Subject: Top sheet dispenser for pallet lines

Hello,

We build end-of-line packaging equipment to order, mostly one machine per customer. We need an automatic dispenser that lays a sheet of polyethylene film on each loaded pallet before wrapping, to keep dust and rain off. We expect to sell about 40 a year. It is a middle-priced product: customers compare quotes, but a stopped line costs them more.

Loads are 1200 x 1200 mm and 400 to 1800 mm high, on a conveyor 500 ± 30 mm high. Each sheet must overhang by at least 150 mm all round. We need 25 pallets an hour with the lowest loads, and 45 with loads of 1200 mm and over. Film is 1600 to 1700 mm wide and 50 to 75 micrometres thick, in rolls of up to 120 kg and 325 mm diameter on 76 mm cores. One person with a lifting trolley changes the roll, set down no higher than 1 m.

The conveyor frame is 1300 mm wide, with 150 mm free beneath it. Only one side has floor space. On the other, low drives fill the 700 mm up to the fence. The machine may be 3.5 m high, take 2.8 m along the line and weigh 800 kg without film. The halls are dusty. Operators stay outside the fence.

Supply is three-phase 380 V, 50 Hz, up to 1 kW, with air at 0.4 to 0.7 MPa. No single drive failure may let anything heavy drop, and the machine must stop if it comes down on an obstacle.

We have a general fabrication and machining shop with a paint line, and the usual subcontractors for castings, mouldings, extrusions, heat treatment and grinding, plus trade suppliers for drives and controls.

Regards

The designer's answer:

**What the load and the film ask for**

The tallest load on the highest conveyor tops out at 530 + 1800 = 2330 mm, and everything must clear that while pallets pass. The lowest top is 470 + 400 = 870 mm. So the film head has to travel 1460 mm plus clearance, and I give it 1700 mm between buffers. A sheet with 150 mm of overhang is 1500 mm long. I draw 1620 mm before the cut, which leaves 210 mm at each end; the narrowest film leaves 200 mm at each side.

**Standing on one side**

A gantry with four posts would be the stiffest frame, but two posts would land among the drives on the far side. So everything stands on the near side and reaches across. A single mast would stand in the path of film 1700 mm wide coming from a roll behind it. Two columns with 2180 mm between them let the film pass through. A carriage climbs them with the roll behind, the clamp and knife between, and two arms in front.

The roll could stay on the floor, but then the film path would change length with every lift. On the carriage it costs 120 kg of lifted load, and in return comes down to be changed. Where the lower end sensor stops it, the roll's underside is 875 mm above the floor.

I estimate the moving structure at 215 kg, so with a full roll the lift carries 335 kg, or 3.3 kN. The worst tipping case is an empty cradle with the gripper bar at full reach: (65 kg x 1.11 m + 15 kg x 1.96 m) x 9.81 = 1.0 kNm about the columns. Cam followers 333 mm apart in height take it, at 1000 / (2 x 0.333) = 1.5 kN each. They run on 30 x 20 mm tracks of S355 inside the columns.

The columns are channels of 110 x 200 mm folded from 5 mm S235. Our laser's table is shorter than their 2965 mm, so each is butt-welded from two lengths at 520 mm. They bolt to a base whose legs top out at 108 mm and run forward under the conveyor.

**Lifting without letting go**

A counterweight would save motor power, but even one that balanced only the 215 kg structure would take the machine from 680 to about 895 kg, over the limit. I lift directly, with a 10B-1 chain in each column and one cross shaft to keep them level. Each chain carries 1.65 kN and breaks at about 22 kN.

The 0.37 kW motor gives 2.5 Nm. Through a 100:1 helical gearbox and 15:19 sprockets at 82% that is 260 Nm, or 6.0 kN on the 43 mm radius of the lift sprockets. I rate it at 5.5 kN and 50 mm/s. A worm gear of the same ratio at about 50% would give 158 Nm against the 142 Nm needed, a margin of 11% where this one has about 80%.

The motor's 5 Nm brake holds against 142 / 127 = 1.1 Nm. If the drive chain, its key or the brake fails, a centrifugal catch on the cross shaft locks at 24 rpm; normal speed is 11. If one lift chain breaks, the other can carry the whole 3.3 kN, but only the small side rollers then keep the carriage level. They would need 3.3 x 1.13 / 0.19 = 20 kN, more than their clamped studs hold, so it tips and jams. The drive chain may be opened only with the carriage down on its buffers.

A light frame hangs under the arms and can rise 20 mm. It trips a sensor when its middle has risen 5 mm. Lifted at the tip alone, it has risen about 10 mm there by then, which leaves 10 mm to stop in: 0.2 s at full speed.

**Taking hold of a limp edge**

A full-width gripper would need the same space as the clamp that holds the film. Four pairs of jaws, 500 mm apart, reach through notches in table and platen instead, and the film stays held between them. At home their tips pass the cut line by 15 mm. A notched ledge carries the web to within 7 mm of the cut, so its edge lies between the open jaws.

Each pair has a 32 mm cylinder. At 0.5 MPa it gives 400 N, and the jaws close with 400 x 72 / (2 x 85) = 170 N. Gear sectors make both jaws close together; they are case-hardened 16MnCr5.

The platen has two different legs. The rear one clamps the web. The front one rests on the table outside the film and only wipes the sheet, so the jaws can draw the cut tail out while the web stays clamped. A double-edged blade on a rodless cylinder cuts in both directions. Its 1850 mm stroke parks it clear of 1700 mm film, in a sheath at each end.

**Pulling both sides together**

Two air cylinders of 1.7 m stroke would be cheap, but only the gripper bar itself would keep them in step, and it could jam on its runners. I use a toothed belt along each arm, driven by one gearmotor at the left root, with a 20 mm rod joining the tip pulleys. If the right side needs 100 N, the rod twists by 3820 x 2178 / (80 000 x 15 600) = 0.0067 rad, and the bar lags there by 0.26 mm.

The motor gives 1.7 Nm x 25 x 0.70 / 0.038 m = 780 N. I expect to need about 200 N, still to be measured. The bar runs on sealed runners, because of the dust.

**Making forty a year**

At 40 a year, dies and moulds for the frame would not pay. Plates are laser-cut, folded and welded, then powder coated. The arms and gripper bar are slotted 6063 extrusions, so rails and brackets need no drilled holes. Trolleys, end blocks and belt clamps are milled from 6061 bar, and sliding guides are acetal. Motors, cylinders, chains, bearings and electrics are bought.

**Lines, assembly and service**

One cable chain behind the left column feeds the carriage, and another on the left arm feeds the gripper bar. Controls sit in a separate console, set down outside the fence on spare cable. Only a roll change, upkeep or a repair takes someone inside, and the gate's switch then stops the machine through the safety relay.

The base is welded first. The left column goes on, the carriage is entered and the right column closes it in. Cross shaft, top beam, motor and chains follow, then the arms, belts, gripper bar and trip frame. Jack bolts at the idlers take up the lift chains, and shims under the motor take up the drive chain.

**Check against the brief**

- Clearance over the tallest load: the hanging frame stops at 2338 mm, only 8 mm above 2330. Arm sag eats into that, so it has to be worked out before release and measured on the first machine. If it takes up the 8 mm, the frame must hang higher.
- Lowest load: met. The film can come down to 970 mm and needs 1075 mm.
- Overhang: 200 mm at the least if the sheet drops straight. It falls about 200 mm, so its drift is to be tested.
- Rate: the lowest load takes 2 x 31 s of lifting and about 12 s of pulling and cutting, 74 s out of 144. A 1200 mm load on a 470 mm conveyor takes about 42 s out of 80. The remaining 70 s and 38 s must cover the creep over the last 80 mm of each rise and the change of pallets. Until those times are worked out, the rate isn't shown.
- Roll: met for height. It is lifted over the guide rod at 913 mm, or over the roll guides' tips at 1080 mm if it comes in off line, and set down with its underside at 875 mm, against 1 m. Forks can't be drawn out from under it there, because the rod and the rear cradle roller are in the way, so how the trolley lets go of it has to be settled with the buyer. A tie across the rear ends of the base would stop a trolley's legs 60 mm short of the roll's middle, and an ordinary trolley could tip. So the rear tie lies between the columns, and a trolley's legs can reach 235 mm past the roll's middle. The columns stand 145 mm outside the middles of the base's legs. Even with half of 800 kg on each, that bends the tie with 3.9 kN x 0.145 m = 0.57 kNm, which is 9 MPa, and tilts the legs by 0.0008 rad. Tipping forward is taken by the legs and their feet, not by the ties.
- Room: 3175 mm high against 3500, and about 2550 mm along the line against 2800, both met. The legs, 108 mm high, fit into the 150 mm under the conveyor. The arms pass the conveyor's far edge by 545 mm, within 700, if the pallet's centre is 825 mm from the columns. The hanging frame comes down to 680 mm over the drives there, and their height is still to be asked of the buyer.
- Mass: 680 kg by estimate, against 800; to be weighed.
- Power: met in normal running, where lifting and pulling together need about 260 W at the motors' shafts, or 370 W drawn, against 1 kW. Both motors at their full 620 W would draw about 890 W at 70%, and brake, controls and inverter losses could then bring the total to the limit, so the control must keep the two from running at full load together.
- Air: at 0.4 MPa the jaws fall to 136 N a pair and the knife to 196 N. To be tested with 75 micrometre film.
- Drive failure: the catch holds 330 Nm against 142 Nm at rest; the shock of locking is to be tested. Missed for a broken lift chain, lift sprocket key or cross tube, which lets one side of the carriage drop until it jams. Each side of the carriage needs a catch that grips its column when that side's chain loses its pull, with a switch that stops the lift; its size and the shock have to be worked out, and its mass comes out of the 120 kg to spare. The model below has neither these catches nor the second trip frame, further plates and light grid called for under obstacles, and it can't be released before all of them are in it.
- Obstacles: missed for anything under the carriage itself, such as a trolley left below the roll, for anything inside the frame that the one light beam misses, and for anything that meets only the arms' tips, which pass the frame's front bar by 35 mm, or the cable chain's tray, which passes its left bar by 40 mm, because the frame senses only what its bars and its plate touch in front of the columns. There, stopping within 10 mm is to be tested. The pull motor stands outside the left arm and reaches about 105 mm past the frame's left bar, so a plate on that bar reaches out 110 mm below it. Lifted at the plate's rear corner, the frame trips when its rear rods have risen 5 x 1440 / 740 = 10 mm, which leaves 10 mm there too. A second trip frame, barred across, must hang under the carriage, plates on the first one's front and left bars must reach out below the tips and the tray, and a light grid along the arms must replace the one beam; how close its beams must lie has to be worked out.
- Dust: runners, chain idlers and 6004 bearings are sealed, but the lift chains run open in the columns. To be tested in service. Open 6004 bearings would take in the dust. The seals of the closed ones lie between about 25 and 37 mm across, so the shoulders and spacers beside them touch the inner rings only up to 24 mm and the outer rings only from 38 mm.
- Cost: not costed. Neither the middle price nor the time lost to roll changes and repairs is shown; both have to be worked out before a quote.

Two more weak spots stay open. The jaws hold only 15 mm of film, so a badly threaded edge will be missed. Each new web must therefore be threaded past the cut, trimmed with the knife and cleared of the offcut before the first pull, which is still to be programmed and tried. And if the console is put right beside the machine, a base leg stops its door at 75 degrees, so it must stand further off, at a place to be agreed with the buyer.

design.py (build123d, millimetres) builds the pieces and their assembly, and ends with product, the parts list, where each made piece names the folder of its shop programs. Its other words: bodies: what moves as one, the first standing still; joins: how the copies of a body hold; joints: a tree, each at 0 in the pose drawn; stops: copies that meet at the end of a range; loops: pins that close a linkage; couples: gears, screws, belts and cables; cables: drawn only; order: each copy with the way it comes from, and how far; show: about six seconds of the product at work; stands: false if it is held, hung or bolted down; mounted: what a wall, door or bench holds; along: threaded on before the wire is fixed; carries: the load of its use; yearly: how many are made in a year; spec: the ratings, loads, sizes and flows of such a product; drives: what moves each axis; tools: tool points with their payload. Part 1 of 5:

FILE: design.py
"""Automatic pallet top sheet dispenser: a portal, a lifting carriage with film cradle, clamp and knife, two arms with a gripper bar, and a console."""

import math
from collections import defaultdict
from contextlib import contextmanager

from build123d import *


X, Y, Z = Vector(1, 0, 0), Vector(0, 1, 0), Vector(0, 0, 1)
SIDES = (-1, 1)

# ---------------------------------------------------------------- sizes

# Portal. x runs between the columns, y = 0 is their front face, the arms point to -y.
HEIGHT, HALF_WIDTH = 2970, 1200
COLUMN_W, COLUMN_D, WALL = 110, 200, 5
MID_Y = COLUMN_D / 2
COLUMN_IN, WEB_IN, COLUMN_L = HALF_WIDTH - COLUMN_W, HALF_WIDTH - WALL, HEIGHT - WALL
BEAM_H = 135
PLATE, BRACKET_T, SHEET = 10, 3, 1.5
CORNER_BOLTS = [(x, HEIGHT - down) for x in (1125, 1177) for down in (27, 92)]
SPLICE_Z = 520  # a column is longer than the laser's table, so two lengths are butt-welded and ground flush
CORNER_PLAY = 2  # the beam is this much narrower than the columns, and a shim fills the gap behind its tongues
BEAM_Y = (-MID_Y, MID_Y - CORNER_PLAY)
TONGUE_X, TONGUE_Z, TONGUE_LEAD = (1030, WEB_IN - WALL - 2), (HEIGHT - 120, HEIGHT - 12), 8
SCALE_X, SCALE_Z, SCALE_W, SCALE_T, TICK_STEP, TICK_L = 1152, (965, 2840), 30, 1.5, 100, 26
TAPE_T = 1.5  # foam tape under each scale takes up the plastic's growth

# Base
LEG_W, TUBE_H, LEG_Y, TUBE_WALL, TUBE_R = 120, 100, (-405, 445), 6, 9
FOOT_T, FOOT_L, FOOT_W, ANCHOR_HOLE = 8, 210, 100, 18  # M16 floor anchors
PAD_T, PAD_L, VENT_Y = 20, 460, -200
LEG_OUT = COLUMN_IN - PLATE - PAD_T
LEG_X, BASE_Z = LEG_OUT - LEG_W / 2, FOOT_T + TUBE_H / 2
TIE_Y, TIE_L = (-150, MID_Y), 2 * (LEG_OUT - LEG_W)  # behind the columns the floor is free for a trolley's legs
GUSSET_BOLTS = [(y, z) for y in (-175, -120, 120, 175) for z in (-30, 30)]
GUSSET_KNEE, GUSSET_TOP = (155, 205), (108, 500)

# Lift
LIFT_RANGE = (-1500, 200)  # from buffer to buffer
CHAIN_PITCH, CHAIN_ROLLER, CHAIN_H, CHAIN_IN, CHAIN_W = 15.875, 10.16, 14.7, 9.65, 19.6  # ISO 606 10B-1
LIFT_TEETH, WHEEL_TEETH, MOTOR_TEETH, TOOTH_W, SPROCKET_L, WHEEL_L = 17, 19, 15, 9, 30, 60
SHAFT_D, SHAFT_Z, SHAFT_X, STAR_THREAD = 35, 2900, (-1190, 1190), (8, 18)
CROSS_D, CROSS_WALL, CROSS_X, SPIGOT_L = 50, 8, (-860, 1060), 50  # its ends take fillets of 7 mm, beyond the third bearing, where they see 11 MPa at most
CHAIN_X, DRIVE_X, CHAIN_SPAN = 1131, -1018, 170.5 * CHAIN_PITCH
IDLER_Z, IDLER_BORE, IDLER_W, IDLER_PIN_D, IDLER_THREAD = SHAFT_Z - CHAIN_SPAN, 20, 18, 30, (12, 26)
IDLER_BOSS, SLEEVE_L = WEB_IN - CHAIN_X - IDLER_W / 2, CHAIN_X - IDLER_W / 2 - COLUMN_IN
TAKE_UP, JACK_X, JACK_LUG_W, JACK_L = (-30, 10), 1173, 40, 60  # the idlers' travel takes up 1% of wear, and is more than two links' worth
FLANGE_BOLTS, FLANGE_SIDE, FLANGE_T, INSERT_L = [(a, b) for a in (-46, 46) for b in (-46, 46)], 117, 15, 46  # UCF207
BULKHEAD_X = DRIVE_X + TOOTH_W / 2 + INSERT_L  # a third bearing stands against the chain wheel
CATCH_X, CATCH_D, CATCH_L, CATCH_HUB_L, CATCH_CABLE = BULKHEAD_X + PLATE, 96, 62, 76, (-860, SHAFT_Z - 25)
BIG_KEY, LONG_KEY, SMALL_KEY = (10, 8, 28), (10, 8, 56), (6, 6, 25)  # DIN 6885 A
KEY_X = [side * (CHAIN_X + TOOTH_W / 2 - SPROCKET_L / 2) for side in SIDES]
LONG_KEY_X = [DRIVE_X + TOOTH_W / 2 - WHEEL_L / 2, CATCH_X + CATCH_HUB_L / 2]
MOTOR_X, MOTOR_H, MOTOR_D, MOTOR_L, COWL_L, MOTOR_SHAFT, MOTOR_FOOT_T = -960, 110, 165, 280, 68, 28, 15
MOTOR_BOLTS_X, MOTOR_BOLTS_Y, SHIM_T = (50, 140), (-70, 70), 2  # the shims set the drive chain's slack
SHIM_MORE = 5  # bolts and guard leave room for so much more shim, which takes up 1.5% of wear
MOTOR_BOLTS = [(x, y) for x in MOTOR_BOLTS_X for y in MOTOR_BOLTS_Y]
MOTOR_Z = HEIGHT + SHIM_T + MOTOR_H
GUARD_X, GUARD_W, GUARD_H, GUARD_R = (-1052, -977), 140, 175, 20
GUARD_SCREWS, GUARD_FOOT = (-40, 40), 18
TRACK_W, TRACK_T, TRACK_Z = 30, 20, (690, 2830)  # thick, so that they stiffen the flanges' free edges
SIDE_TRACK_T, LUG_L, LUG_W, BUFFER_X, BUFFER_D, BUFFER_H = 5, 50, 60, 1168, 40, 20
STAR_X, STAR_D, STAR_T, STAR_TEETH, STAR_HUB_D = 1221, 70, 5, 12, 25
SENSOR_L, SENSOR_RISE, SENSOR_FOOT, SENSOR_REACH, LIFT_SENSOR_REACH = 60, 24, 22, 34, 43  # M12 x 1 barrels, each set 2 mm off its target
COUNTER_Z = SHAFT_Z + STAR_D / 2 + 2 + SENSOR_REACH

# Carriage. Heights count from the film's plane.
FILM_Z = 2440
SIDE_IN, SIDE_OUT = 1075, 1075 + PLATE
FOLLOWER_D, FOLLOWER_Z, FOLLOWER_COLLAR, FOLLOWER_THROW, FOLLOWER_RING_T = 35, (-168, 165), 20, 1, 5  # KRE35: its eccentric collar takes up the tracks' tolerance
FOLLOWER_Y = (WALL + TRACK_T + FOLLOWER_D / 2 + 0.1, COLUMN_D - WALL - TRACK_T - FOLLOWER_D / 2 - 0.1)
SIDE_ROLLER_D, BLOCK_W, BLOCK_H, BLOCK_L, BLOCK_Z = 26, 12, 40, 102, (-110, 80)  # KR26
SIDE_ROLLER_X, SIDE_TRACK_Y = WEB_IN - SIDE_TRACK_T - SIDE_ROLLER_D / 2 - 0.1, MID_Y - 13
STOP_Z = (FILM_Z + BLOCK_Z[0] - BLOCK_H / 2 + LIFT_RANGE[0] - BUFFER_H, FILM_Z + BLOCK_Z[1] + BLOCK_H / 2 + LIFT_RANGE[1] + BUFFER_H)
ANCHOR_L, ANCHOR_W, ANCHOR_H, ANCHOR_DROP = 70, (-19, 26), 80, 25.75 * CHAIN_PITCH
COMB_T, COMB_H, COMB_OFF, COMB_STEP, LEVEL_L = 8, 60, 17, 32, 30
COMB_SCREWS = [(COMB_OFF, end * COMB_STEP / 2) for end in SIDES]
LEVEL_RUN = COMB_STEP + 16  # each comb can be set 8 mm up or down, half a pitch, to level the carriage
ANCHOR_Z = SHAFT_Z - ANCHOR_DROP - FILM_Z
LIFT_SENSOR_Y = MID_Y + 30
END_AHEAD, LIMIT_AHEAD = (30, ANCHOR_H + 12), 5  # the top end sensor slows the lift to a creep while the anchor covers it, and stops it when the anchor has passed
LIFT_SENSOR_Z = [round(FILM_Z + ANCHOR_Z + end + way * (ANCHOR_H / 2 - ahead)) for end, way, first in zip(LIFT_RANGE, SIDES, END_AHEAD) for ahead in (first, LIMIT_AHEAD)]  # at each buffer an end sensor and, behind it, a limit sensor
FACE_Y, CUT_Y, CLAMP_Y, MEMBER_W, MEMBER_WALL, MEMBER_R = 6, 45, 53, 60, 3, 5
MEMBER_L = 2 * (SIDE_IN - PLATE)
BAR_H, BAR_WALL, BAR_R, BAR_Z, BAR_SCREWS = 40, 5, 8, 125, (-14, 14)
TABLE_H, TABLE_LIP, TABLE_SOLE, REAR_TABLE_Y, REAR_TABLE_W = 140, 32, 74, 101, 40
TABLE_SCREWS = [(40, -25), (40, -115), (REAR_TABLE_Y, -30)]
TABLE_SLOTS, TABLE_PORT = (-780, -250, 250, 780), (1030, -100)
GRIPPER_X, NOTCH_W, NOTCH_DOWN, NOTCH_UP = (-750, -250, 250, 750), 80, 50, 55
PLATEN_L, PLATEN_W, PLATEN_Z, STRIP_L, CLAMP_STROKE = 2124, 76, (7, 72), 1900, 25  # its rear leg clamps the web; its front leg rests on the table beside the film, and only wipes the sheet
TRIM_TOP, SKIRT_TOP, TRIM_WALL = PLATEN_Z[0] + 5, NOTCH_UP + 8, 2
WIPER_W, WIPER_PRESS, END_STRIP_X, END_STRIP_L = 1.7, 0.3, 865, 160  # the wipers' lip; the solid end strips begin outside the widest film
LEDGE_L, LEDGE_H, LEDGE_T, LEDGE_NOTCH = 1740, 30, 2, 10  # it ends short of the parked blade
CLAMP_X, CLAMP_BODY, CLAMP_H, CLAMP_RESERVE = 735, 47, 84, 15  # the reserve is the stroke that is left when the platen is down
CLAMP_SCREWS = [(a, b) for a in (-16.25, 16.25) for b in (-16.25, 16.25)]  # ISO 21287, 32 mm bore
LIMITER_D, LIMITER_L, LIMITER_HEAD_D, LIMITER_HEAD_T, LIMITER_HOLE = 8, 30, 11, 1, 8.2  # headed steel sleeves take the screws' load off the acetal blocks
GUIDE_W, GUIDE_H, GUIDE_T, GUIDE_Z, GUIDE_SCREWS, GUIDE_PLAY = 106, 70, LIMITER_L, 47, (-45.5, 45.5), 1.5
KNIFE_STROKE, KNIFE_BODY, KNIFE_L, SLIDER_L, SLIDER_H = 1850, 41, 2050, 117, 53
KNIFE_Z, KNIFE_SCREWS = BRACKET_T - TABLE_H, [(x, y) for x in (-1005, 1005) for y in (-13, 13)]
SLOT_PLAY = 4  # each way, for the screws of the knife's far end and of the duct
HOLDER_W, HOLDER_H, HOLDER_T, HOLDER_SCREWS, BLADE_SCREWS, BLADE_T = 50, 76, 4, [(-15, 13.5), (15, 13.5)], [(-10, 64), (10, 64)], 1
SHEATH_X, SHEATH, SHEATH_SLOT, SHEATH_SCREWS = 930, (90, 42, LIMITER_L), (8, 26), [(-30, -14.5), (30, -14.5)]
CRADLE_D, CRADLE_AXES = 75, [(315, -120), (455, -120)]  # for a roll of 325 mm on a 76 mm core
IDLER_D, IDLER_AXES = 60, [(162, -30), (232, -80)]
ROLLER_GAP, ROLLER_WALL, CAP_FLANGE, CAP_L, END_THREAD = 20, 3, 2, 24, (10, 18)
ROLLER_L, ROLLER_FLOAT = 2 * (SIDE_IN - ROLLER_GAP - CAP_FLANGE), 2  # a roller's right bearing can slide this far either way on its axle
BEARING_BORE, BEARING_D, BEARING_W = 20, 42, 12  # 6004
INNER_LAND, OUTER_LAND = 24, 38  # shoulders and spacers touch the inner ring up to the one and the outer ring from the other, and clear the seals
SEAT_D, JOURNAL_D, SLIDING_D = BEARING_D - 0.02, BEARING_BORE + 0.01, BEARING_BORE - 0.02  # N7, k5 and g6
DRAG_AXIS = (CRADLE_AXES[1][0] + 29, CRADLE_AXES[1][1])
ROD_D, ROD_AXIS, FILM_W, ROLL_GUIDE_T, PINCH = 25, (525, -70), 1700, 15, 24
ROLL_GUIDE_TOP, FLARE_Y, FLARE_L, FLARE_ANGLE = 120, (-190, -110), 50, 25  # the flares lead in a roll that comes 20 mm aside
DUCT_L, DUCT_W, DUCT_H, DUCT_SCREWS = 1400, 40, 30, (-600, 0, 600)
VALVE_X, UNIT_SCREWS = 920, (-55, 55)
SPLITTER_X = {"sensors": -930, "trip": -770, "valves": -610}
FILM_EYE_X, FILM_EYE_Z = (-305, -55), -72
SIDE_PLATE = [(-300, -80), (-300, -100), (-120, -190), (230, -190), (290, -165), (515, -165), (548, -130), (548, -45, 10), (300, -30, 20), (215, 110), (205, 187, 10), (-10, 187, 10), (-10, -80)]

# Arms
ARM_W, ARM_H, ARM_X, ARM_Z, CORE_Z = 50, 100, 1150, -20, 31
ARM_IN, ARM_OUT, ARM_TOP, ARM_BOTTOM = ARM_X - ARM_W / 2, ARM_X + ARM_W / 2, ARM_Z + ARM_H / 2, ARM_Z - ARM_H / 2
BELT_PITCH, PULLEY_TEETH, BELT_W, BELT_X, BELT_BACK, BELT_TOOTH = 8, 30, 20, 1110, 2.2, 2.3  # HTD 8M
PULLEY_R = PULLEY_TEETH * BELT_PITCH / math.tau
BELT_IN, GROOVE_R = PULLEY_R - 0.65, PULLEY_R - 1.5
ROOT_Y, BELT_SPAN, PULL_STROKE, OVERRUN = -60, 239 * BELT_PITCH, 1680, 10
PULL_RANGE = (-OVERRUN, PULL_STROKE + OVERRUN)  # from buffer to buffer
TIP_Y, HOME_Y = ROOT_Y - BELT_SPAN, ROOT_Y - 14.5 * BELT_PITCH
END_L, END_LIP, END_BORE, END_SINK, SINK_D = 90, 3, OUTER_LAND, 8.5, 15
COVER_SCREWS, COVER_SINK, COVER_THREAD = (-12, 12), 6.8, (3, 8)
END_PLATE_T, END_TAB, END_STOP_D, END_STOP_H, CORE_THREAD = 6, (1072, 60), 25, 10, 25  # the buffers that end the pull, and their plates
ARM_Y, ARM_L = ROOT_Y - END_L / 2 - END_PLATE_T, BELT_SPAN - END_L - 2 * END_PLATE_T
SPACER_L = ARM_W - 2 * END_LIP - 2 * BEARING_W
GEAR_PCD, GEAR_THREAD, GEAR_FLANGE_T, TETHER_SCREWS, TETHER_T = 87, (8, 11), 7, [(-31.5, 0), (31.5, 0)], 0.6  # flange FA of a size 040 worm box; tether of a 50 mm encoder
GEAR_BOLTS = [(a * GEAR_PCD / math.sqrt(8), b * GEAR_PCD / math.sqrt(8)) for a in SIDES for b in SIDES]
HUB_X, GEARBOX_X, WORM_DROP, HOLLOW_D, HOLLOW_L, ENCODER_BORE = 1082, ARM_OUT + 67, 40, 18, 78, 8
COLLAR, HUB_HOLE_Z = ARM_OUT - END_LIP - HUB_X, 7 + HUB_X - BELT_X
DRIVE_KEYS, RETAINER_THREAD, RETAINER_T = (20, GEARBOX_X - HUB_X), (8, 18), 4
SLOT = [(4.1, 0), (4.1, 3), (8, 3), (8, 6), (5, 12)]  # half of an 8 mm T-slot: across, deep
SLOT_Z, NUT_PAIR = 25, (-13, 13)
RAIL_L, RAIL_W, RAIL_H, RAIL_STEP, RUNNER_L, RUNNER_W, RUNNER_H = 1800, 40, 14, 100, 74, 56, 30
RAIL_Y = HOME_Y - PULL_STROKE / 2
RAIL_SCREWS = [RAIL_STEP * (k - 8.5) for k in range(18)]
RUNNER_SCREWS = [(a, b) for a in (-28, 28) for b in (-20, 20)]
TROLLEY_OUT, TROLLEY_T, TROLLEY_W, TROLLEY_Z, TROLLEY_SINK = ARM_IN - RUNNER_H, 15, 90, (-42, 85), 8.5
END_STOP_X = TROLLEY_OUT - TROLLEY_T / 2
GRIP_L, GRIP_T, GRIP_Z, GRIP_SCREWS, GRIP_THREAD = 6 * BELT_PITCH, 25, (30, 65), [(-8, 48), (8, 48)], (5, 12)
GRIP_FLOOR, GRIP_SLIT, GRIP_HOLE, GRIP_Y, GRIP_SLOT = BELT_IN - 0.1, 2.5, 5.1, 3.5 * BELT_PITCH, (11, 6)
DRAW_AT = (58, 15)  # the screw that draws a belt's two clamps together: above the arm's middle, and off the trolley
GRIP_SLOTS = [(end * GRIP_Y + a, b) for end in SIDES for a, b in GRIP_SCREWS]
SEAT_X, SEAT_Y, SEAT_SCREWS, RIB_Y, RIB_T = (1070, ARM_OUT), (-305, -20), (-280, -230, -180, -130), (-255, -85), 6
FAR_Y = HOME_Y - PULL_STROKE - TROLLEY_W / 2
PULL_SENSORS = [(1, HOME_Y + TROLLEY_W / 2), (1, FAR_Y), (-1, FAR_Y - OVERRUN / 2)]  # they trip at home, at full stroke, and on an overrun
STOUT_T, STOUT_R, STOUT_FOOT = 6, 8, 42  # brackets that a hand can lean on: thickness, bend, and from the bend to the middle of their screws
EYE_Y, EYE_DROP, EYE_W, PALLET_EYE_Y = -950, 150, 42, -1830
AIM_BEND, AIM_LEG, AIM_DOWN, AIM_TURN = 15, 38, 45, 140  # the pallet eye looks down at the middle of the pallet's place
TRIP_TUBE, TRIP_WALL, TRIP_R, TRIP_Z, TRIP_Y, TRIP_STROKE = 20, 2, 3, -280, (-1975, -130), 20
HANGER_D, HANGER_Y, HANGER_BLOCK, SOCKET_D, SOCKET_H, CLIP_T = 12, (-1790, -1050, -350), (40, 30, 30), 20, 25, 1.2
HANGER_X, HANGER_FOOT = ARM_OUT + HANGER_BLOCK[2] / 2, TRIP_Z + TRIP_TUBE / 2 + SOCKET_H
HANGER_CLIPS = (ARM_Z - SLOT_Z - HANGER_BLOCK[1] / 2 - TRIP_STROKE - CLIP_T - HANGER_FOOT, ARM_Z - SLOT_Z + HANGER_BLOCK[1] / 2 - HANGER_FOOT)
HANGER_L, TRIP_SENSOR_Y = ARM_Z + SLOT_Z - 5 - HANGER_FOOT, HANGER_Y[1] + 26  # a rod's tip rises past the sensor's face, and trips it after 5 mm

# Cable chains
CARRIER_W, CARRIER_H, CARRIER_END, CARRIER_SCREWS = 54, 26, 40, (-13, 13)
CARRIER_RISE = BRACKET_T + CARRIER_H / 2
LIFT_CARRIER_X, LIFT_CARRIER_Y, LIFT_CARRIER_Z, LIFT_CARRIER_LOW = -1145, 405, (1480, -125), 1260
PULL_CARRIER_X, PULL_CARRIER_Y, PULL_CARRIER_Z, PULL_CARRIER_FAR = -1207, -975, 121, -1100
TRAY_Y, TRAY_SCREWS, CHAIN_ARM_X = (-1865, -945), (-1800, -1400, -1000), -1070

# Grippers
BEAM_SIDE, BEAM_Z = 40, -35
POCKET, POCKET_W = 2, BEAM_SIDE + 0.2
BEAM_L = 2 * (TROLLEY_OUT - TROLLEY_T + POCKET)
JAW_MODULE, JAW_TEETH, JAW_T, JAW_OPEN, TOOTH_ROOT_R = 2, 17, 8, 15, 0.6  # gear sectors, case-hardened and greased
BUSH_D, PIVOT_PIN, PIVOT_HOLE, CLEVIS_PIN = 10, (8, 22), 7.97, (6, 18)
PIVOT_Y, PIVOT_Z, JAW_L, PAD_W, PAD_D, PAD_RUBBER = -40, JAW_MODULE * JAW_TEETH / 2, 100, 60, 30, 3
JAW_BACK = PIVOT_Z - PAD_RUBBER - BRACKET_T
PUSH_Y, PUSH_BODY, PUSH_H, PUSH_SCREWS, PIN_Z = -112, 45, 56, [(-17, 17), (17, -17)], -32
BASE_T, BASE_W, BASE_BACK, CHEEK_X, CHEEK_T = 6, 56, -85, 5.3, 6
BASE_TOP = BEAM_Z + BEAM_SIDE / 2 + BASE_T
TAIL_ARM = PIVOT_Y - PUSH_Y
TAIL_PIN = Vector(-TAIL_ARM, PIN_Z + PIVOT_Z).rotate(Axis.Z, JAW_OPEN)  # where the clevis pin lies in the lower jaw when that is open
JAW_STROKE = PIN_Z + PIVOT_Z - TAIL_PIN.Y
JAW_VALVE_X = 970

# Console: x along its front, y into it
CONSOLE = Pos(-1600, -140, 0) * Rot(0, 0, 44)  # 117 mm clear of all that moves; in a line it is set down outside the fence, on 5 m of spare cable
CONSOLE_W, CONSOLE_D, PLINTH_H, DOOR_D, LIP = 670, 350, 85, 20, 25
DESK_Z, FASCIA_Z, DESK_TOP, DESK_RUN = 890, 938, 1003, 230
DESK_FACE = Plane((0, 0, FASCIA_Z), x_dir=X, z_dir=(0, FASCIA_Z - DESK_TOP, DESK_RUN))
DOOR_W, DOOR_Z = CONSOLE_W - 8, (PLINTH_H + 3, DESK_Z - 3)
SEAL_W, SEAL_T, SEAL_IN, STILE, STILE_R = 10, 5, 15, 15, 2  # a frame of square tube stiffens the door and carries its seal, which the lock keeps squeezed by 26 to 30%
SEAL_RUN = (DOOR_W - 2 * SEAL_IN, DOOR_Z[1] - DOOR_Z[0] - 2 * SEAL_IN)
ISOLATOR_AT, ISOLATOR_SCREWS, ISOLATOR_D, ISOLATOR_PLATE_T = (-200, 945), (-24, 24), 70, 6  # in the desk's back
SCREEN_AT, SCREEN_SCREWS = (-160, 125), [(a, b) for a in (-94, 94) for b in (-64, 64)]
BUTTON_X, BUTTON_Y, STOP_AT, BUTTON_HOLE = (28, 99, 170), (80, 165), (266, 150), 22.5  # IEC 60947-5-1
HINGE_AXIS, HINGE_Z, DOOR_LEAF, BODY_LEAF = (CONSOLE_W / 2 - 2, -6), (150, 820), [(11, -8), (11, -30)], [(36, 9), (52, 9)]
LOCK_AT, LOCK_SCREWS, CAM_Y, CAM_RAMP = (-275, 520), (-95, 25), DOOR_D + SHEET + 0.2, (2, 6)
TAB_SIDE, TAB_Y = 60, CONSOLE_D - 35  # for M12 floor anchors, reached through the plinth's open back
EARTH_BOSS_H, SHELL_EARTH, DOOR_EARTH = 10, (110, 300), (270, 300)
BEACON_OUT, BEACON_Y, BEACON_Z, BEACON_SCREWS, BEACON_D, POLE_L, TIER_H = 60, 90, DESK_Z + 3, (25, 47), 48, 165, 60
BEACON_CABLE, GROMMET_D = (BEACON_Y + 40, DESK_Z + 20), 7
PANEL_W, PANEL_H, PANEL_T, PANEL_Z, PANEL_GAP, PANEL_BOSS_D = 580, 720, 2, 500, 20, 25
PANEL_Y, PANEL_SCREWS = CONSOLE_D - SHEET - PANEL_GAP - PANEL_T, [(a, b) for a in (-265, 265) for b in (-335, 335)]
DIN_L, DIN_H, DIN_Z, DIN_SCREWS = 520, 7.5, (240, 10, -220), (-240, 240)  # EN 60715 top-hat rail
ENTRY_AT, ENTRY_SCREWS, EARTH_AT, PLUG_AT = (150, 270), (-70, 70), (-200, -310), (-60, 520, 31)
PANEL_NUTS, ENTRY_H = [EARTH_AT, *((x, y) for x in DIN_SCREWS for y in DIN_Z)], 17
MODULES = {  # rail, place along it, width, height, depth
    "Breaker": (0, -200, 54, 85, 70), "Power supply": (0, -110, 60, 110, 110), "Safety relay": (0, -5, 90, 100, 115), "PLC": (0, 150, 150, 90, 80),
    "Contactor": (1, -200, 45, 78, 85), "Inverter": (1, -20, 72, 150, 135), "Brake rectifier": (1, 160, 36, 70, 55), "Brake resistor": (1, 232, 40, 150, 80), "Terminal strip": (2, 0, 420, 55, 45)}
SECOND_MODULE = {"Contactor": 65, "Inverter": 110}
AIR_UNIT_AT, COLUMN_SPLITTER_AT = (110, 1300), {"limits": (110, 1620), "ends": (110, 1780)}
COLUMN_EARTHS, BAR_EARTH_X, WASHER_T, LUG_T, LUG_REACH = [(165, 620), (165, 1420)], -985, 0.6, 1, 16

PITCH = {3: 0.5, 4: 0.7, 5: 0.8, 6: 1, 8: 1.25, 10: 1.5, 12: 1.75}
CLEAR = {3: 3.4, 4: 4.5, 5: 5.5, 6: 6.6, 8: 9, 10: 11, 12: 13.5, 16: 16.5}
CAP_HEAD = {3: (5.5, 2.5), 4: (7, 3), 5: (8.5, 4), 6: (10, 5), 8: (13, 6), 10: (16, 8)}
HEX = {5: (8, 3.5, 4.7), 6: (10, 4, 5.2), 8: (13, 5.3, 6.8), 10: (16, 6.4, 8.4), 12: (18, 7.5, 10.8), 16: (24, 10, 8)}
LOCK_NUT_H = {6: 7, 10: 11.4, 12: 14.4}
CLINCH_HOLE = 6.4  # for M5 self-clinching nuts
PILOT = 2.7  # for 3.5 mm tapping screws
M5_WASHER_T = 1

# ---------------------------------------------------------------- features


def outline(corners):
    """A sketch through corners (x, y), or (x, y, radius) where they are rounded."""
    points = [c[:2] for c in corners]
    if sum(a[0] * b[1] - a[1] * b[0] for a, b in zip(points, points[1:] + points[:1])) < 0:
        points.reverse()
    with BuildSketch() as sketch:
        Polygon(*points, align=None)
        for x, y, radius in (c for c in corners if len(c) > 2):
            fillet(sketch.vertices().sort_by_distance((x, y, 0))[0], radius)
    return sketch.sketch


def mirrored(half):
    """The corners of an outline that is symmetric about x = 0."""
    return [*half, *((-x, *rest) for x, *rest in reversed(half) if x)]


def faces_of_fold(line, t, radius):
    """Corners of both faces of a folded sheet. The metal lies to the left of the line."""
    points = [Vector(*p) for p in line]
    ways = [(b - a).normalized() for a, b in zip(points, points[1:])]
    near, far = [], []
    for point, before, after in zip(points, ways[:1] + ways, ways + ways[-1:]):
        across = point + Z.cross(before + after) * (t / (1 + before.dot(after)))
        turn = before.cross(after).Z
        near.append((point.X, point.Y, radius + t * (turn > 0)) if abs(turn) > 1e-6 else (point.X, point.Y))
        far.append((across.X, across.Y, radius + t * (turn < 0)) if abs(turn) > 1e-6 else (across.X, across.Y))
    return near, far


def folded(line, t, radius=None):
    near, far = faces_of_fold(line, t, radius or t)
    return outline(near + far[::-1])


def block(x, y, z, mode=Mode.ADD):
    """A box; each size is (from, to), or a width about zero."""
    spans = [sorted(s) if isinstance(s, (tuple, list)) else (-s / 2, s / 2) for s in (x, y, z)]
    with Locations(tuple(s[0] for s in spans)):
        Box(*(s[1] - s[0] for s in spans), align=Align.MIN, mode=mode)


def boss(d, length, way, *points, mode=Mode.ADD):
    with Locations(*(Plane(p, z_dir=way) for p in points)):
        Cylinder(d / 2, length, align=(Align.CENTER, Align.CENTER, Align.MIN), mode=mode)


def drill(d, depth, way, *points):
    boss(d, depth, way, *points, mode=Mode.SUBTRACT)


def tap_blind(d, depth, way, *points):
    """A blind thread, drilled three pitches deeper."""
    drill(d, depth, way, *points)
    drill(round(d - PITCH[d], 1), depth + 3 * PITCH[d], way, *points)


def turned(profile, mode=Mode.ADD):
    """A profile of (radius, z), revolved about z."""
    revolve(Plane.XZ * outline(profile), Axis.Z, mode=mode)


def hexagon(flats, start, length, mode=Mode.ADD):
    with BuildSketch(Plane.XY.offset(start)) as sketch:
        RegularPolygon(flats / 2, 6, major_radius=False)
    extrude(Plane.XY.offset(start) * sketch.sketch_local, length, mode=mode)


def oblong(length, width, *centres, angle=0):
    with BuildSketch() as sketch:
        with Locations(*centres):
            SlotOverall(length, width, rotation=angle)
    return sketch.sketch


def screw_slots(*centres):
    """For M5 screws, along x."""
    return oblong(CLEAR[5] + 2 * SLOT_PLAY, CLEAR[5], *centres)


def panel(width, height, radius=0):
    return outline([(a * width / 2, b * height / 2, radius)[: 3 if radius else 2] for a, b in ((-1, -1), (1, -1), (1, 1), (-1, 1))])


def box_tube(width, height, wall, radius, length):
    """A hollow section along z, about its middle."""
    extrude(panel(width, height, radius), length / 2, both=True)
    extrude(panel(width - 2 * wall, height - 2 * wall, radius - wall), length / 2, both=True, mode=Mode.SUBTRACT)


def keyway(key, d, *places):
    """Seats for parallel keys on the +x side of a shaft along z."""
    width, height, length = key
    extrude(Plane.YZ.offset(key_floor(key, d)) * oblong(length, width, *((0, z) for z in places), angle=90), height, mode=Mode.SUBTRACT)


def key_floor(key, d):
    return d / 2 - {10: 5, 8: 4, 6: 3.5}[key[0]]


def on(points, z=0):
    return [(a, b, z) for a, b in points]


def pitch_radius(teeth):
    return CHAIN_PITCH / 2 / math.sin(math.pi / teeth)


def wrap(near, far, span):
    """The area that a band encloses round a wheel at the origin and one at x = span."""
    lean = math.asin((near - far) / span)
    c, s = math.cos(lean), math.sin(lean)
    with BuildSketch() as sketch:
        with BuildLine():
            a = ThreePointArc((near * s, near * c), (-near, 0), (near * s, -near * c))
            b = ThreePointArc((span + far * s, -far * c), (span + far, 0), (span + far * s, far * c))
            Line(a @ 1, b @ 0)
            Line(b @ 1, a @ 0)
        make_face()
    return sketch.sketch


def links(near, far, span, pitch):
    """Where the rollers or teeth of such a band lie; each wheel is (radius, teeth)."""
    lean = math.asin((near[0] - far[0]) / span)
    first, last = near[1] * (math.pi / 2 + lean) / math.tau, far[1] * (math.pi / 2 - lean) / math.tau
    count = round(first + last + span * math.cos(lean) / pitch)
    normal, hub = Vector(math.sin(lean), math.cos(lean)), Vector(span, 0)
    half = []
    for k in range(count + 1):
        if k <= first:
            point = (-X * near[0]).rotate(Axis.Z, -360 * k / near[1])
        elif k >= count - last:
            point = hub + (X * far[0]).rotate(Axis.Z, 360 * (count - k) / far[1])
        else:
            point = normal * near[0] + (hub + normal * (far[0] - near[0])) * ((k - first) / (count - first - last))
        half.append((point.X, point.Y))
    return half + [(x, -y) for x, y in half[1:-1]]


def t_slot(face, way, along=0):
    """Corners of a T-slot in the face at that distance from the middle, which looks along way."""
    points = [way * (face - deep) + Z.cross(way) * (along + across) for across, deep in mirrored(SLOT)]
    return [(p.X, p.Y) for p in points]


# ---------------------------------------------------------------- base and portal


def make_leg():
    with BuildPart() as leg:
        box_tube(LEG_W, TUBE_H, TUBE_WALL, TUBE_R, LEG_Y[1] - LEG_Y[0])
        drill(10, TUBE_WALL, -X, (LEG_W / 2, 0, sum(LEG_Y) / 2 - VENT_Y))  # vent, shut by a bolt after coating
    return leg.part


def make_tie():
    with BuildPart() as tie:
        box_tube(TUBE_H, TUBE_H, TUBE_WALL, TUBE_R, TIE_L)
        drill(6.5, TUBE_WALL, Y, (0, -TUBE_H / 2, 0))  # vent
    return tie.part


def make_leg_cap():
    with BuildPart() as cap:
        extrude(panel(LEG_W - 4, TUBE_H - 4, TUBE_R - 2), WALL)
    return cap.part


def make_foot():
    with BuildPart() as foot:
        extrude(panel(FOOT_L, FOOT_W, 4), FOOT_T)
        drill(ANCHOR_HOLE, FOOT_T, Z, (FOOT_L / 2 - 40, 0, 0))
    return foot.part


def make_leg_pad():
    with BuildPart() as pad:
        extrude(panel(PAD_L, TUBE_H), PAD_T)
        drill(12, PAD_T, Z, *on(GUSSET_BOLTS))
    return pad.part


def column_length(start, end):
    """A folded channel with its web along x, outer face on y = 0; x points to the rear in the right column."""
    extrude(Plane.XY.offset(start) * folded(mirrored([(MID_Y, COLUMN_W), (MID_Y, 0)])[::-1], WALL), end - start)


def take_up_slot():
    return oblong(TAKE_UP[1] - TAKE_UP[0] + CLEAR[12], CLEAR[12], (0, IDLER_Z + sum(TAKE_UP) / 2), angle=90)


def make_column_foot():
    with BuildPart() as channel:
        column_length(0, SPLICE_Z)
        extrude(Plane.XZ * take_up_slot(), -WALL, mode=Mode.SUBTRACT)
    return channel.part


def column(side):
    with BuildPart() as channel:
        column_length(SPLICE_Z, COLUMN_L)
        for flange in SIDES:
            drill(CLEAR[10], WALL, -X * flange, *((flange * MID_Y, HALF_WIDTH - x, z) for x, z in CORNER_BOLTS))
        drill(CLEAR[12], WALL, Y, *((a, 0, SHAFT_Z + b) for a, b in FLANGE_BOLTS))
        if side > 0:
            drill(SHAFT_D + 5, WALL, Y, (0, 0, SHAFT_Z))
            drill(5, WALL, Y, (0, 0, COUNTER_Z - SENSOR_FOOT))
        else:  # for sensors, air unit and cable chain
            drill(12, WALL, Y, *((MID_Y - LIFT_SENSOR_Y, 0, z) for z in LIFT_SENSOR_Z))
            drill(5, WALL, Y, *((MID_Y - y + d, 0, z) for y, z in (AIR_UNIT_AT, *COLUMN_SPLITTER_AT.values()) for d in UNIT_SCREWS))
            drill(5, WALL, Y, *((MID_Y - y, 0, z) for y, z in COLUMN_EARTHS))
            drill(5, WALL, X, *((-MID_Y, HALF_WIDTH + LIFT_CARRIER_X + d, LIFT_CARRIER_Z[0]) for d in CARRIER_SCREWS))
    return channel.part


def make_left_column():
    return column(-1)


def make_right_column():
    return column(1)


def make_gusset():
    with BuildPart() as gusset:
        extrude(outline(mirrored([(PAD_L / 2, FOOT_T), (PAD_L / 2, FOOT_T + TUBE_H), (*GUSSET_KNEE, 60), GUSSET_TOP, (25, GUSSET_TOP[1]), (25, GUSSET_TOP[1] - 65, 10)])), PLATE)
        drill(CLEAR[12], PLATE, Z, *((y, BASE_Z + z, 0) for y, z in GUSSET_BOLTS))
        drill(30, PLATE, Z, (0, IDLER_Z + 45, 0))  # for oiling the chain
        extrude(take_up_slot(), PLATE, mode=Mode.SUBTRACT)
    return gusset.part


def make_track():
    with BuildPart() as track:
        extrude(panel(TRACK_W, TRACK_T), TRACK_Z[1] - TRACK_Z[0])
    return track.part


def make_side_track():
    with BuildPart() as track:
        extrude(panel(SIDE_TRACK_T, TRACK_W), STOP_Z[1] - STOP_Z[0] - 20)
    return track.part


def make_stop_lug():
    with BuildPart() as lug:
        extrude(outline(mirrored([(LUG_W / 2, 0), (LUG_W / 2, LUG_L, 10)])), PLATE)
        drill(8, PLATE, Z, (0, WEB_IN - BUFFER_X, 0))
    return lug.part


def make_take_up_lug():
    with BuildPart() as lug:  # its bolt jacks the idler down
        extrude(outline(mirrored([(JACK_LUG_W / 2, 0), (JACK_LUG_W / 2, JACK_LUG_W, 10)])), PLATE)
        drill(12, PLATE, Z, (0, WEB_IN - JACK_X, 0))
    return lug.part


def make_height_scale():
    with BuildPart() as scale:
        block((0, SCALE_Z[1] - SCALE_Z[0]), SCALE_W, (0, SCALE_T))
        for x in scale_ticks():
            block((x - 0.1, x + 0.1), TICK_L, (SCALE_T - 0.3, SCALE_T), Mode.SUBTRACT)
    return scale.part


def scale_ticks():
    return [z - SCALE_Z[0] for z in range(1000, SCALE_Z[1], TICK_STEP)]


def make_top_beam():
    with BuildPart() as beam:
        extrude(Plane.YZ * folded([(BEAM_Y[1], -BEAM_H), (BEAM_Y[1], 0), (BEAM_Y[0], 0), (BEAM_Y[0], -BEAM_H)], WALL), COLUMN_IN, both=True)
        extrude(Pos(DRIVE_X, 0) * panel(30, 124, 6), -WALL, mode=Mode.SUBTRACT)
        drill(CLEAR[10], WALL, -Z, *((MOTOR_X + x, y, 0) for x, y in MOTOR_BOLTS))
        drill(5, WALL, -Z, *((GUARD_X[0] - GUARD_FOOT, y, 0) for y in GUARD_SCREWS))
        drill(GROMMET_D, WALL, -Y, (CATCH_CABLE[0], BEAM_Y[1], CATCH_CABLE[1] - HEIGHT))
    return beam.part


def make_bulkhead():
    """The origin lies on the cross shaft, over which its slot is lowered."""
    front, rear, low, top, slot = BEAM_Y[0] + WALL, BEAM_Y[1] - WALL, HEIGHT - BEAM_H - SHAFT_Z, COLUMN_L - SHAFT_Z, SHAFT_D + 5
    with BuildPart() as plate:
        extrude(outline([(front, low), (rear, low), (rear, top - 8), (rear - 8, top), (front + 8, top), (front, top - 8)]), PLATE)
        extrude(oblong(slot - 2 * low, slot, (0, low), angle=90), PLATE, mode=Mode.SUBTRACT)
        drill(CLEAR[12], PLATE, Z, *on(FLANGE_BOLTS))
    return plate.part


def make_tongue():
    length, height = TONGUE_X[1] - TONGUE_X[0], TONGUE_Z[1] - TONGUE_Z[0]
    with BuildPart() as tongue:
        extrude(outline([(0, 0), (length - TONGUE_LEAD, 0), (length, TONGUE_LEAD), (length, height), (0, height)]), PLATE / 2, both=True)
        drill(10, PLATE, Z, *((x - TONGUE_X[0], z - TONGUE_Z[0], -PLATE / 2) for x, z in CORNER_BOLTS))
    return tongue.part


def make_corner_shim():
    with BuildPart() as shim:  # it drops in behind the column's cap, as thick as the gap is found
        block((COLUMN_IN + WALL, TONGUE_X[1] + 1), (TONGUE_Z[0], COLUMN_L), CORNER_PLAY)
        drill(CLEAR[10], CORNER_PLAY, Z, *on(CORNER_BOLTS, -CORNER_PLAY / 2))
    return shim.part


def make_column_cap():
    depth = COLUMN_D - WALL - CORNER_PLAY
    with BuildPart() as cap:
        extrude(outline([(0, 0), (COLUMN_W, 0, 2 * WALL), (COLUMN_W, depth, 3), (0, depth)]), WALL / 2, both=True)
    return cap.part


def make_motor_shim():
    with BuildPart() as shim:  # it slides in round the loosened bolts
        block((MOTOR_BOLTS_X[0] - 30, MOTOR_BOLTS_X[1] + 30), (-25, 15), (0, SHIM_T))
        extrude(oblong(60 + CLEAR[10], CLEAR[10], *((x, -30) for x in MOTOR_BOLTS_X), angle=90), SHIM_T, mode=Mode.SUBTRACT)
    return shim.part


def make_guard_band():
    with BuildPart() as band:
        extrude(folded([(GUARD_W / 2, 0), (GUARD_W / 2, GUARD_H), (-GUARD_W / 2, GUARD_H), (-GUARD_W / 2, 0)], SHEET, GUARD_R), GUARD_X[1] - GUARD_X[0])
    return band.part


def make_guard_cheek():
    with BuildPart() as cheek:
        extrude(outline(mirrored([(18, MOTOR_H + SHIM_MORE + 18, 15), (18, 0), (GUARD_W / 2 - SHEET, 0), (GUARD_W / 2 - SHEET, GUARD_H - SHEET, GUARD_R)])), SHEET)
    return cheek.part


def make_guard_back():
    with BuildPart() as back:
        extrude(Plane.XZ * folded([(-GUARD_FOOT - 12, 0), (SHEET, 0), (SHEET, GUARD_H - SHEET)], SHEET), GUARD_W / 2 - SHEET, both=True)
        fillet(back.edges().filter_by(Axis.X).group_by(Axis.Z)[-1], GUARD_R)
        drill(CLEAR[5], SHEET, Z, *((-GUARD_FOOT, y, 0) for y in GUARD_SCREWS))
    return back.part


def make_cross_tube():
    with BuildPart() as tube:
        boss(CROSS_D, CROSS_X[1] - CROSS_X[0], Z, (0, 0, CROSS_X[0]))
        drill(CROSS_D - 2 * CROSS_WALL, CROSS_X[1] - CROSS_X[0], Z, (0, 0, CROSS_X[0]))
    return tube.part


def stub_profile(end, shoulder):
    """From its free end to the spigot that is welded into the cross tube."""
    way, r, spigot = math.copysign(1, shoulder - end), SHAFT_D / 2, CROSS_D / 2 - CROSS_WALL - 0.15
    return [(r - 1, end), (r, end + way), (r, shoulder), (spigot, shoulder), (spigot, shoulder + way * (SPIGOT_L - 1)), (spigot - 1, shoulder + way * SPIGOT_L)]


LEFT_STUB, RIGHT_STUB = map(stub_profile, SHAFT_X, CROSS_X)


def make_left_stub():
    with BuildPart() as stub:  # it runs in two bearings, and carries the chain wheel and the catch
        solid_of(LEFT_STUB)
        keyway(BIG_KEY, SHAFT_D, KEY_X[0])
        keyway(LONG_KEY, SHAFT_D, *LONG_KEY_X)
    return stub.part


def make_right_stub():
    with BuildPart() as stub:
        solid_of(RIGHT_STUB)
        keyway(BIG_KEY, SHAFT_D, KEY_X[1])
        tap_blind(*STAR_THREAD, -Z, (0, 0, SHAFT_X[1]))
    return stub.part


IDLER_SEAT, IDLER_PIN_L = IDLER_BORE - 0.02, WEB_IN - COLUMN_IN - 1  # g6; it stops short of the gusset, so that the sleeve is clamped
IDLER_PIN = [(IDLER_PIN_D / 2 - 0.5, 0), (IDLER_PIN_D / 2, 0.5), (IDLER_PIN_D / 2, IDLER_BOSS), (IDLER_SEAT / 2, IDLER_BOSS), (IDLER_SEAT / 2, IDLER_PIN_L - 1), (IDLER_SEAT / 2 - 1, IDLER_PIN_L)]


def groove(start, width, d):
    turned([(d / 2, start), (d, start), (d, start + width), (d / 2, start + width)], Mode.SUBTRACT)


def solid_of(profile):
    turned([(0, profile[0][1]), *profile, (0, profile[-1][1])])


def make_idler_pin():
    with BuildPart() as pin:  # bolted at both ends, in slots of the web and the gusset
        solid_of(IDLER_PIN)
        tap_blind(*IDLER_THREAD, Z, (0, 0, 0))
        tap_blind(*IDLER_THREAD, -Z, (0, 0, IDLER_PIN_L))
    return pin.part


def make_idler_sleeve():
    with BuildPart() as sleeve:  # sawn to suit its column
        boss(IDLER_PIN_D, SLEEVE_L, Z, (0, 0, 0))
        drill(IDLER_BORE + 0.25, SLEEVE_L, Z, (0, 0, 0))
    return sleeve.part


def make_star_wheel():
    with BuildPart() as wheel:
        with BuildSketch():
            Circle(STAR_D / 2)
            with PolarLocations(STAR_D / 2, STAR_TEETH):
                SlotOverall(20, 9, mode=Mode.SUBTRACT)
            Circle(CLEAR[8] / 2, mode=Mode.SUBTRACT)
        extrude(amount=STAR_T)
    return wheel.part


def make_star_hub():
    with BuildPart() as hub:
        boss(STAR_HUB_D, STAR_X - SHAFT_X[1], Z, (0, 0, 0))
        drill(8.2, STAR_X - SHAFT_X[1], Z, (0, 0, 0))
    return hub.part


def make_sensor_bracket():
    with BuildPart() as bracket:
        extrude(Plane.XZ * folded([(0, SENSOR_RISE + 14), (0, 0), (SENSOR_FOOT + 10, 0)], BRACKET_T), 15, both=True)
        fillet(bracket.edges().filter_by(Axis.X).group_by(Axis.Z)[-1], 10)
        drill(CLEAR[5], BRACKET_T, Z, (SENSOR_FOOT, 0, 0))
        drill(12, BRACKET_T, X, (0, 0, SENSOR_RISE))
    return bracket.part


# ---------------------------------------------------------------- carriage


ANCHOR_Y = MID_Y + pitch_radius(LIFT_TEETH)
ANCHOR_SCREWS = [(ANCHOR_Y + a, ANCHOR_Z + b) for a, b in COMB_SCREWS]


def make_side_plate():
    with BuildPart() as plate:
        extrude(outline(SIDE_PLATE), PLATE)
        drill(FOLLOWER_COLLAR, PLATE, Z, *((y, z + FOLLOWER_THROW, 0) for y in FOLLOWER_Y for z in FOLLOWER_Z))
        drill(CLEAR[8], PLATE, Z, *on(TABLE_SCREWS), *((CLAMP_Y + y, BAR_Z, 0) for y in BAR_SCREWS))
        extrude(oblong(LEVEL_RUN + 10, 10, (ANCHOR_Y + COMB_OFF, ANCHOR_Z), angle=90), PLATE, mode=Mode.SUBTRACT)
        drill(CLEAR[10], PLATE, Z, *on([*CRADLE_AXES, *IDLER_AXES, ROD_AXIS]))
        drill(5, PLATE, Z, *((CLAMP_Y + y, GUIDE_Z, 0) for y in GUIDE_SCREWS))
        drill(12, PLATE, Z, (*DRAG_AXIS, 0))
    return plate.part


def make_arm_seat():
    with BuildPart() as seat:  # its slots let the arm be set to the gripper bar's length
        extrude(Pos((SEAT_X[0] + SEAT_X[1]) / 2 - ARM_X, sum(SEAT_Y) / 2, -PLATE / 2) * panel(SEAT_X[1] - SEAT_X[0], SEAT_Y[1] - SEAT_Y[0], 5), PLATE)
        extrude(oblong(16, 10, *((0, y) for y in SEAT_SCREWS)), PLATE / 2, both=True, mode=Mode.SUBTRACT)
    return seat.part


def make_seat_rib():
    with BuildPart() as rib:
        extrude(outline([(0, -8), (8, 0), (88, 0), (88, -8), (8, -38), (0, -38)]), RIB_T / 2, both=True)
    return rib.part


def make_follower_ring():
    with BuildPart() as ring:  # it sets a follower out on to the full width of its track
        boss(32, FOLLOWER_RING_T, Z, (0, 0, 0))
        drill(FOLLOWER_COLLAR + 0.5, FOLLOWER_RING_T, Z, (0, 0, 0))
    return ring.part


def make_roller_block():
    with BuildPart() as arm:  # its slot lets the side roller be set to the track
        extrude(outline(mirrored([(BLOCK_H / 2, 0), (BLOCK_H / 2, BLOCK_L, 3)])), BLOCK_W / 2, both=True)
        extrude(oblong(2 * (BLOCK_L + SIDE_OUT - SIDE_ROLLER_X) + 17, 10.4, (0, BLOCK_L), angle=90), BLOCK_W / 2, both=True, mode=Mode.SUBTRACT)
    return arm.part


COMB_SEAT, CHAIN_SLOT, CHAIN_FLOOR = CHAIN_X - SIDE_OUT - COMB_T / 2, CHAIN_H + 0.6, CHAIN_X - SIDE_OUT - CHAIN_W / 2 - 0.7


def make_chain_anchor():
    with BuildPart() as anchor:  # its tall wall keeps the chain in the comb, and trips the lift sensors
        block(ANCHOR_W, ANCHOR_H, (0, ANCHOR_L))
        block(CHAIN_SLOT, ANCHOR_H, (CHAIN_FLOOR, ANCHOR_L), Mode.SUBTRACT)
        block((0, ANCHOR_W[1]), ANCHOR_H, (COMB_SEAT, ANCHOR_L), Mode.SUBTRACT)
        extrude(oblong(LEVEL_RUN + CLEAR[8], CLEAR[8], (COMB_OFF, 0), angle=90), COMB_SEAT, mode=Mode.SUBTRACT)
    return anchor.part


def make_levelling_lug():
    reach, half = CHAIN_X - SIDE_OUT, ANCHOR_W[1] - COMB_OFF
    with BuildPart() as lug:  # its screw bears on the comb, and raises this side of the carriage
        extrude(outline([(0, -half), (reach + 10, -half, 4), (reach + 10, half, 4), (0, half)]), PLATE)
        drill(8, PLATE, Z, (reach, 0, 0))
    return lug.part


def make_chain_comb():
    with BuildPart() as comb:  # it takes three of the chain's rollers
        extrude(outline([(-7, -COMB_H / 2, 1.5), (ANCHOR_W[1], -COMB_H / 2, 3), (ANCHOR_W[1], COMB_H / 2, 3), (-7, COMB_H / 2, 1.5)]), COMB_T)
        gap = CHAIN_ROLLER + 0.24
        extrude(oblong(20 + gap, gap, *((-10, k * CHAIN_PITCH) for k in (-1, 0, 1))), COMB_T, mode=Mode.SUBTRACT)
        drill(8, COMB_T, Z, *on(COMB_SCREWS))
    return comb.part


def make_carrier_lug():
    with BuildPart() as lug:
        extrude(outline([(0, -20), (92, -20, 5), (92, 20, 5), (0, 20)]), WALL)
        drill(5, WALL, Z, *((-LIFT_CARRIER_X - SIDE_OUT + d, 0, 0) for d in CARRIER_SCREWS))
    return lug.part

def make_top_bar():
    """Along z; x points to the rear, y up."""
    with BuildPart() as bar:
        box_tube(MEMBER_W, BAR_H, BAR_WALL, BAR_R, MEMBER_L)
        for side in SIDES:
            drill(14, BAR_H, -Y, (0, BAR_H / 2, side * CLAMP_X))
            drill(CLEAR[6], BAR_WALL, -Y, *((a, BAR_H / 2, side * CLAMP_X + b) for a, b in CLAMP_SCREWS))
            drill(11, BAR_WALL, Y, *((a, -BAR_H / 2, side * CLAMP_X + b) for a, b in CLAMP_SCREWS))  # the screws' heads pass
        drill(5, BAR_WALL, -Y, *((0, BAR_H / 2, z) for z in (BAR_EARTH_X, *DUCT_SCREWS, *(VALVE_X + d for d in UNIT_SCREWS))))
        drill(5, BAR_WALL, -X, *((MEMBER_W / 2, 0, x + d) for x in SPLITTER_X.values() for d in UNIT_SCREWS))
    return bar.part


def make_bar_end():
    with BuildPart() as end:
        extrude(panel(MEMBER_W, BAR_H, BAR_R), PLATE)
        drill(8, PLATE, Z, *((y, 0, 0) for y in BAR_SCREWS))
    return end.part


def make_front_table():
    with BuildPart() as table:
        extrude(Plane.YZ * folded([(TABLE_LIP, 0), (0, 0), (0, -TABLE_H), (TABLE_SOLE, -TABLE_H)], BRACKET_T), MEMBER_L / 2, both=True)
        for x in GRIPPER_X:
            block((x - NOTCH_W / 2, x + NOTCH_W / 2), (0, TABLE_LIP), (-NOTCH_DOWN, 0), Mode.SUBTRACT)
        extrude(Plane.XZ * oblong(50, 6, *((x, TABLE_PORT[1]) for x in TABLE_SLOTS)), -BRACKET_T, mode=Mode.SUBTRACT)  # to reach the reed switches
        drill(16, BRACKET_T, Y, *((side * TABLE_PORT[0], 0, TABLE_PORT[1]) for side in SIDES))  # to reach the cushion screws
        drill(CLEAR[5], BRACKET_T, Z, *((x, CUT_Y - FACE_Y + y, -TABLE_H) for x, y in KNIFE_SCREWS if x < 0))
        extrude(Plane.XY.offset(-TABLE_H) * screw_slots(*((x, CUT_Y - FACE_Y + y) for x, y in KNIFE_SCREWS if x > 0)), BRACKET_T, mode=Mode.SUBTRACT)
        drill(CLINCH_HOLE, BRACKET_T, -Z, *((side * SHEATH_X + x, CUT_Y - FACE_Y + y, 0) for side in SIDES for x, y in SHEATH_SCREWS))
        drill(CLINCH_HOLE, BRACKET_T, Y, *((x, 0, FILM_EYE_Z) for x in FILM_EYE_X))
    return table.part


def make_sheath():
    length, width, height = SHEATH
    with BuildPart() as sheath:  # the blade parks in it, away from the hands that thread the film
        extrude(panel(length, width), height)
        block(length, SHEATH_SLOT[0], (0, SHEATH_SLOT[1]), Mode.SUBTRACT)
        drill(LIMITER_HOLE, height, Z, *on(SHEATH_SCREWS))
    return sheath.part


def make_rear_table():
    with BuildPart() as table:
        box_tube(REAR_TABLE_W, MEMBER_W, MEMBER_WALL, MEMBER_R, MEMBER_L)
        drill(6.5, MEMBER_WALL, Y, (0, -MEMBER_W / 2, 0))
    return table.part


def make_film_ledge():
    """The origin lies on the cut. It comes as near to the blade as the front table does, and is notched for the jaws."""
    front, back = CUT_Y - FACE_Y - TABLE_LIP, REAR_TABLE_Y - REAR_TABLE_W / 2 - CUT_Y
    with BuildPart() as ledge:  # it carries the web's edge, so that the jaws find it
        extrude(Plane.YZ * folded([(back, -LEDGE_H), (back, 0), (front, 0)], LEDGE_T), LEDGE_L / 2, both=True)
        for x in GRIPPER_X:
            block((x - NOTCH_W / 2, x + NOTCH_W / 2), (front, back), (-LEDGE_NOTCH, 0), Mode.SUBTRACT)
    return ledge.part


def make_table_end():
    back = REAR_TABLE_Y + REAR_TABLE_W / 2
    with BuildPart() as end:
        extrude(outline([(FACE_Y, 0, 6), (FACE_Y, -TABLE_H, 6), (FACE_Y + TABLE_SOLE, -TABLE_H), (back, -MEMBER_W - 10), (back, 0, 5)]), PLATE)
        drill(8, PLATE, Z, *on(TABLE_SCREWS))
    return end.part


def make_platen():
    half, (low, top) = PLATEN_W / 2, PLATEN_Z
    with BuildPart() as platen:
        extrude(Plane.YZ * folded([(half, low), (half, top), (-half, top), (-half, low)], BRACKET_T), PLATEN_L / 2, both=True)
        for x in GRIPPER_X:
            block((x - NOTCH_W / 2, x + NOTCH_W / 2), (-half, 0), (0, NOTCH_UP), Mode.SUBTRACT)
        drill(CLEAR[8], BRACKET_T, -Z, *((side * CLAMP_X, 0, top) for side in SIDES))
    return platen.part


TRIM_HALF = BRACKET_T / 2 + TRIM_WALL


def trim_section(foot, inside=TRIM_TOP):
    """Rubber edge trim for a leg of the platen, over the corners of its foot; its inner wall rises to that height."""
    leg, low = BRACKET_T / 2, PLATEN_Z[0]
    return outline([*foot, (TRIM_HALF, TRIM_TOP), (leg, TRIM_TOP), (leg, low), (-leg, low), (-leg, inside), (-TRIM_HALF, inside)])


def wiper_section():
    """Its lip trails the way the film runs, so that the cut sheet slips out under it."""
    floor = PLATEN_Z[0] - TRIM_WALL
    return trim_section([(-TRIM_HALF, floor), (TRIM_HALF - WIPER_W, -WIPER_PRESS), (TRIM_HALF, -WIPER_PRESS), (WIPER_W - TRIM_HALF, floor), (TRIM_HALF, floor)])


def solid_section(inside=TRIM_TOP):
    return trim_section([(-TRIM_HALF, 0, 1), (TRIM_HALF, 0, 1)], inside)


def bulb_section():
    with BuildSketch() as section:
        add(solid_section(SKIRT_TOP))
        with Locations((0, PLATEN_Z[0] / 2)):
            Circle(1.6, mode=Mode.SUBTRACT)
    return section.sketch


def strip(section, length):
    with BuildPart() as rubber:
        extrude(section, length / 2, both=True)
    return rubber.part


def make_front_strip():
    return strip(wiper_section(), GRIPPER_X[1] - GRIPPER_X[0] - NOTCH_W)


def make_end_strip():
    return strip(solid_section(), END_STRIP_L)


def make_rear_strip():
    return strip(bulb_section(), STRIP_L)


GUIDE_SLOT = (PLATEN_W + 2 * GUIDE_PLAY, SIDE_IN - PLATEN_L / 2 - 2)  # width, floor


def make_platen_guide():
    with BuildPart() as guide:
        extrude(panel(GUIDE_W, GUIDE_H), GUIDE_T)
        block(GUIDE_SLOT[0], GUIDE_H, (GUIDE_SLOT[1], GUIDE_T), Mode.SUBTRACT)
        drill(LIMITER_HOLE, GUIDE_T, Z, *((x, 0, 0) for x in GUIDE_SCREWS))
    return guide.part


def make_blade_holder():
    with BuildPart() as holder:
        extrude(Plane.YZ * folded([(BLADE_T / 2, HOLDER_H), (BLADE_T / 2, 0), (20, 0)], HOLDER_T), HOLDER_W / 2, both=True)
        drill(CLEAR[5], HOLDER_T, Z, *on(HOLDER_SCREWS))
        drill(4, HOLDER_T, Y, *((x, BLADE_T / 2, z) for x, z in BLADE_SCREWS))
    return holder.part


def roller_tube(d):
    with BuildPart() as tube:
        with BuildSketch():
            Circle(d / 2)
            Circle(d / 2 - ROLLER_WALL, mode=Mode.SUBTRACT)
        extrude(amount=ROLLER_L / 2, both=True)
    return tube.part


def cap_outside(d):
    spigot = d / 2 - ROLLER_WALL - 0.12
    return [(d / 2 - 0.5, 0), (d / 2, 0.5), (d / 2, CAP_FLANGE), (spigot, CAP_FLANGE), (spigot, CAP_L - 1), (spigot - 1, CAP_L)]


CAP_INSIDE = [(SEAT_D / 2 + 0.5, 0), (SEAT_D / 2, 0.5), (SEAT_D / 2, CAP_FLANGE + BEARING_W), (OUTER_LAND / 2, CAP_FLANGE + BEARING_W), (OUTER_LAND / 2, CAP_L)]


def roller_cap(d):
    with BuildPart() as cap:
        turned(cap_outside(d) + CAP_INSIDE[::-1])
    return cap.part


def make_cradle_tube():
    return roller_tube(CRADLE_D)


def make_idler_tube():
    return roller_tube(IDLER_D)


def make_cradle_cap():
    return roller_cap(CRADLE_D)


def make_idler_cap():
    return roller_cap(IDLER_D)
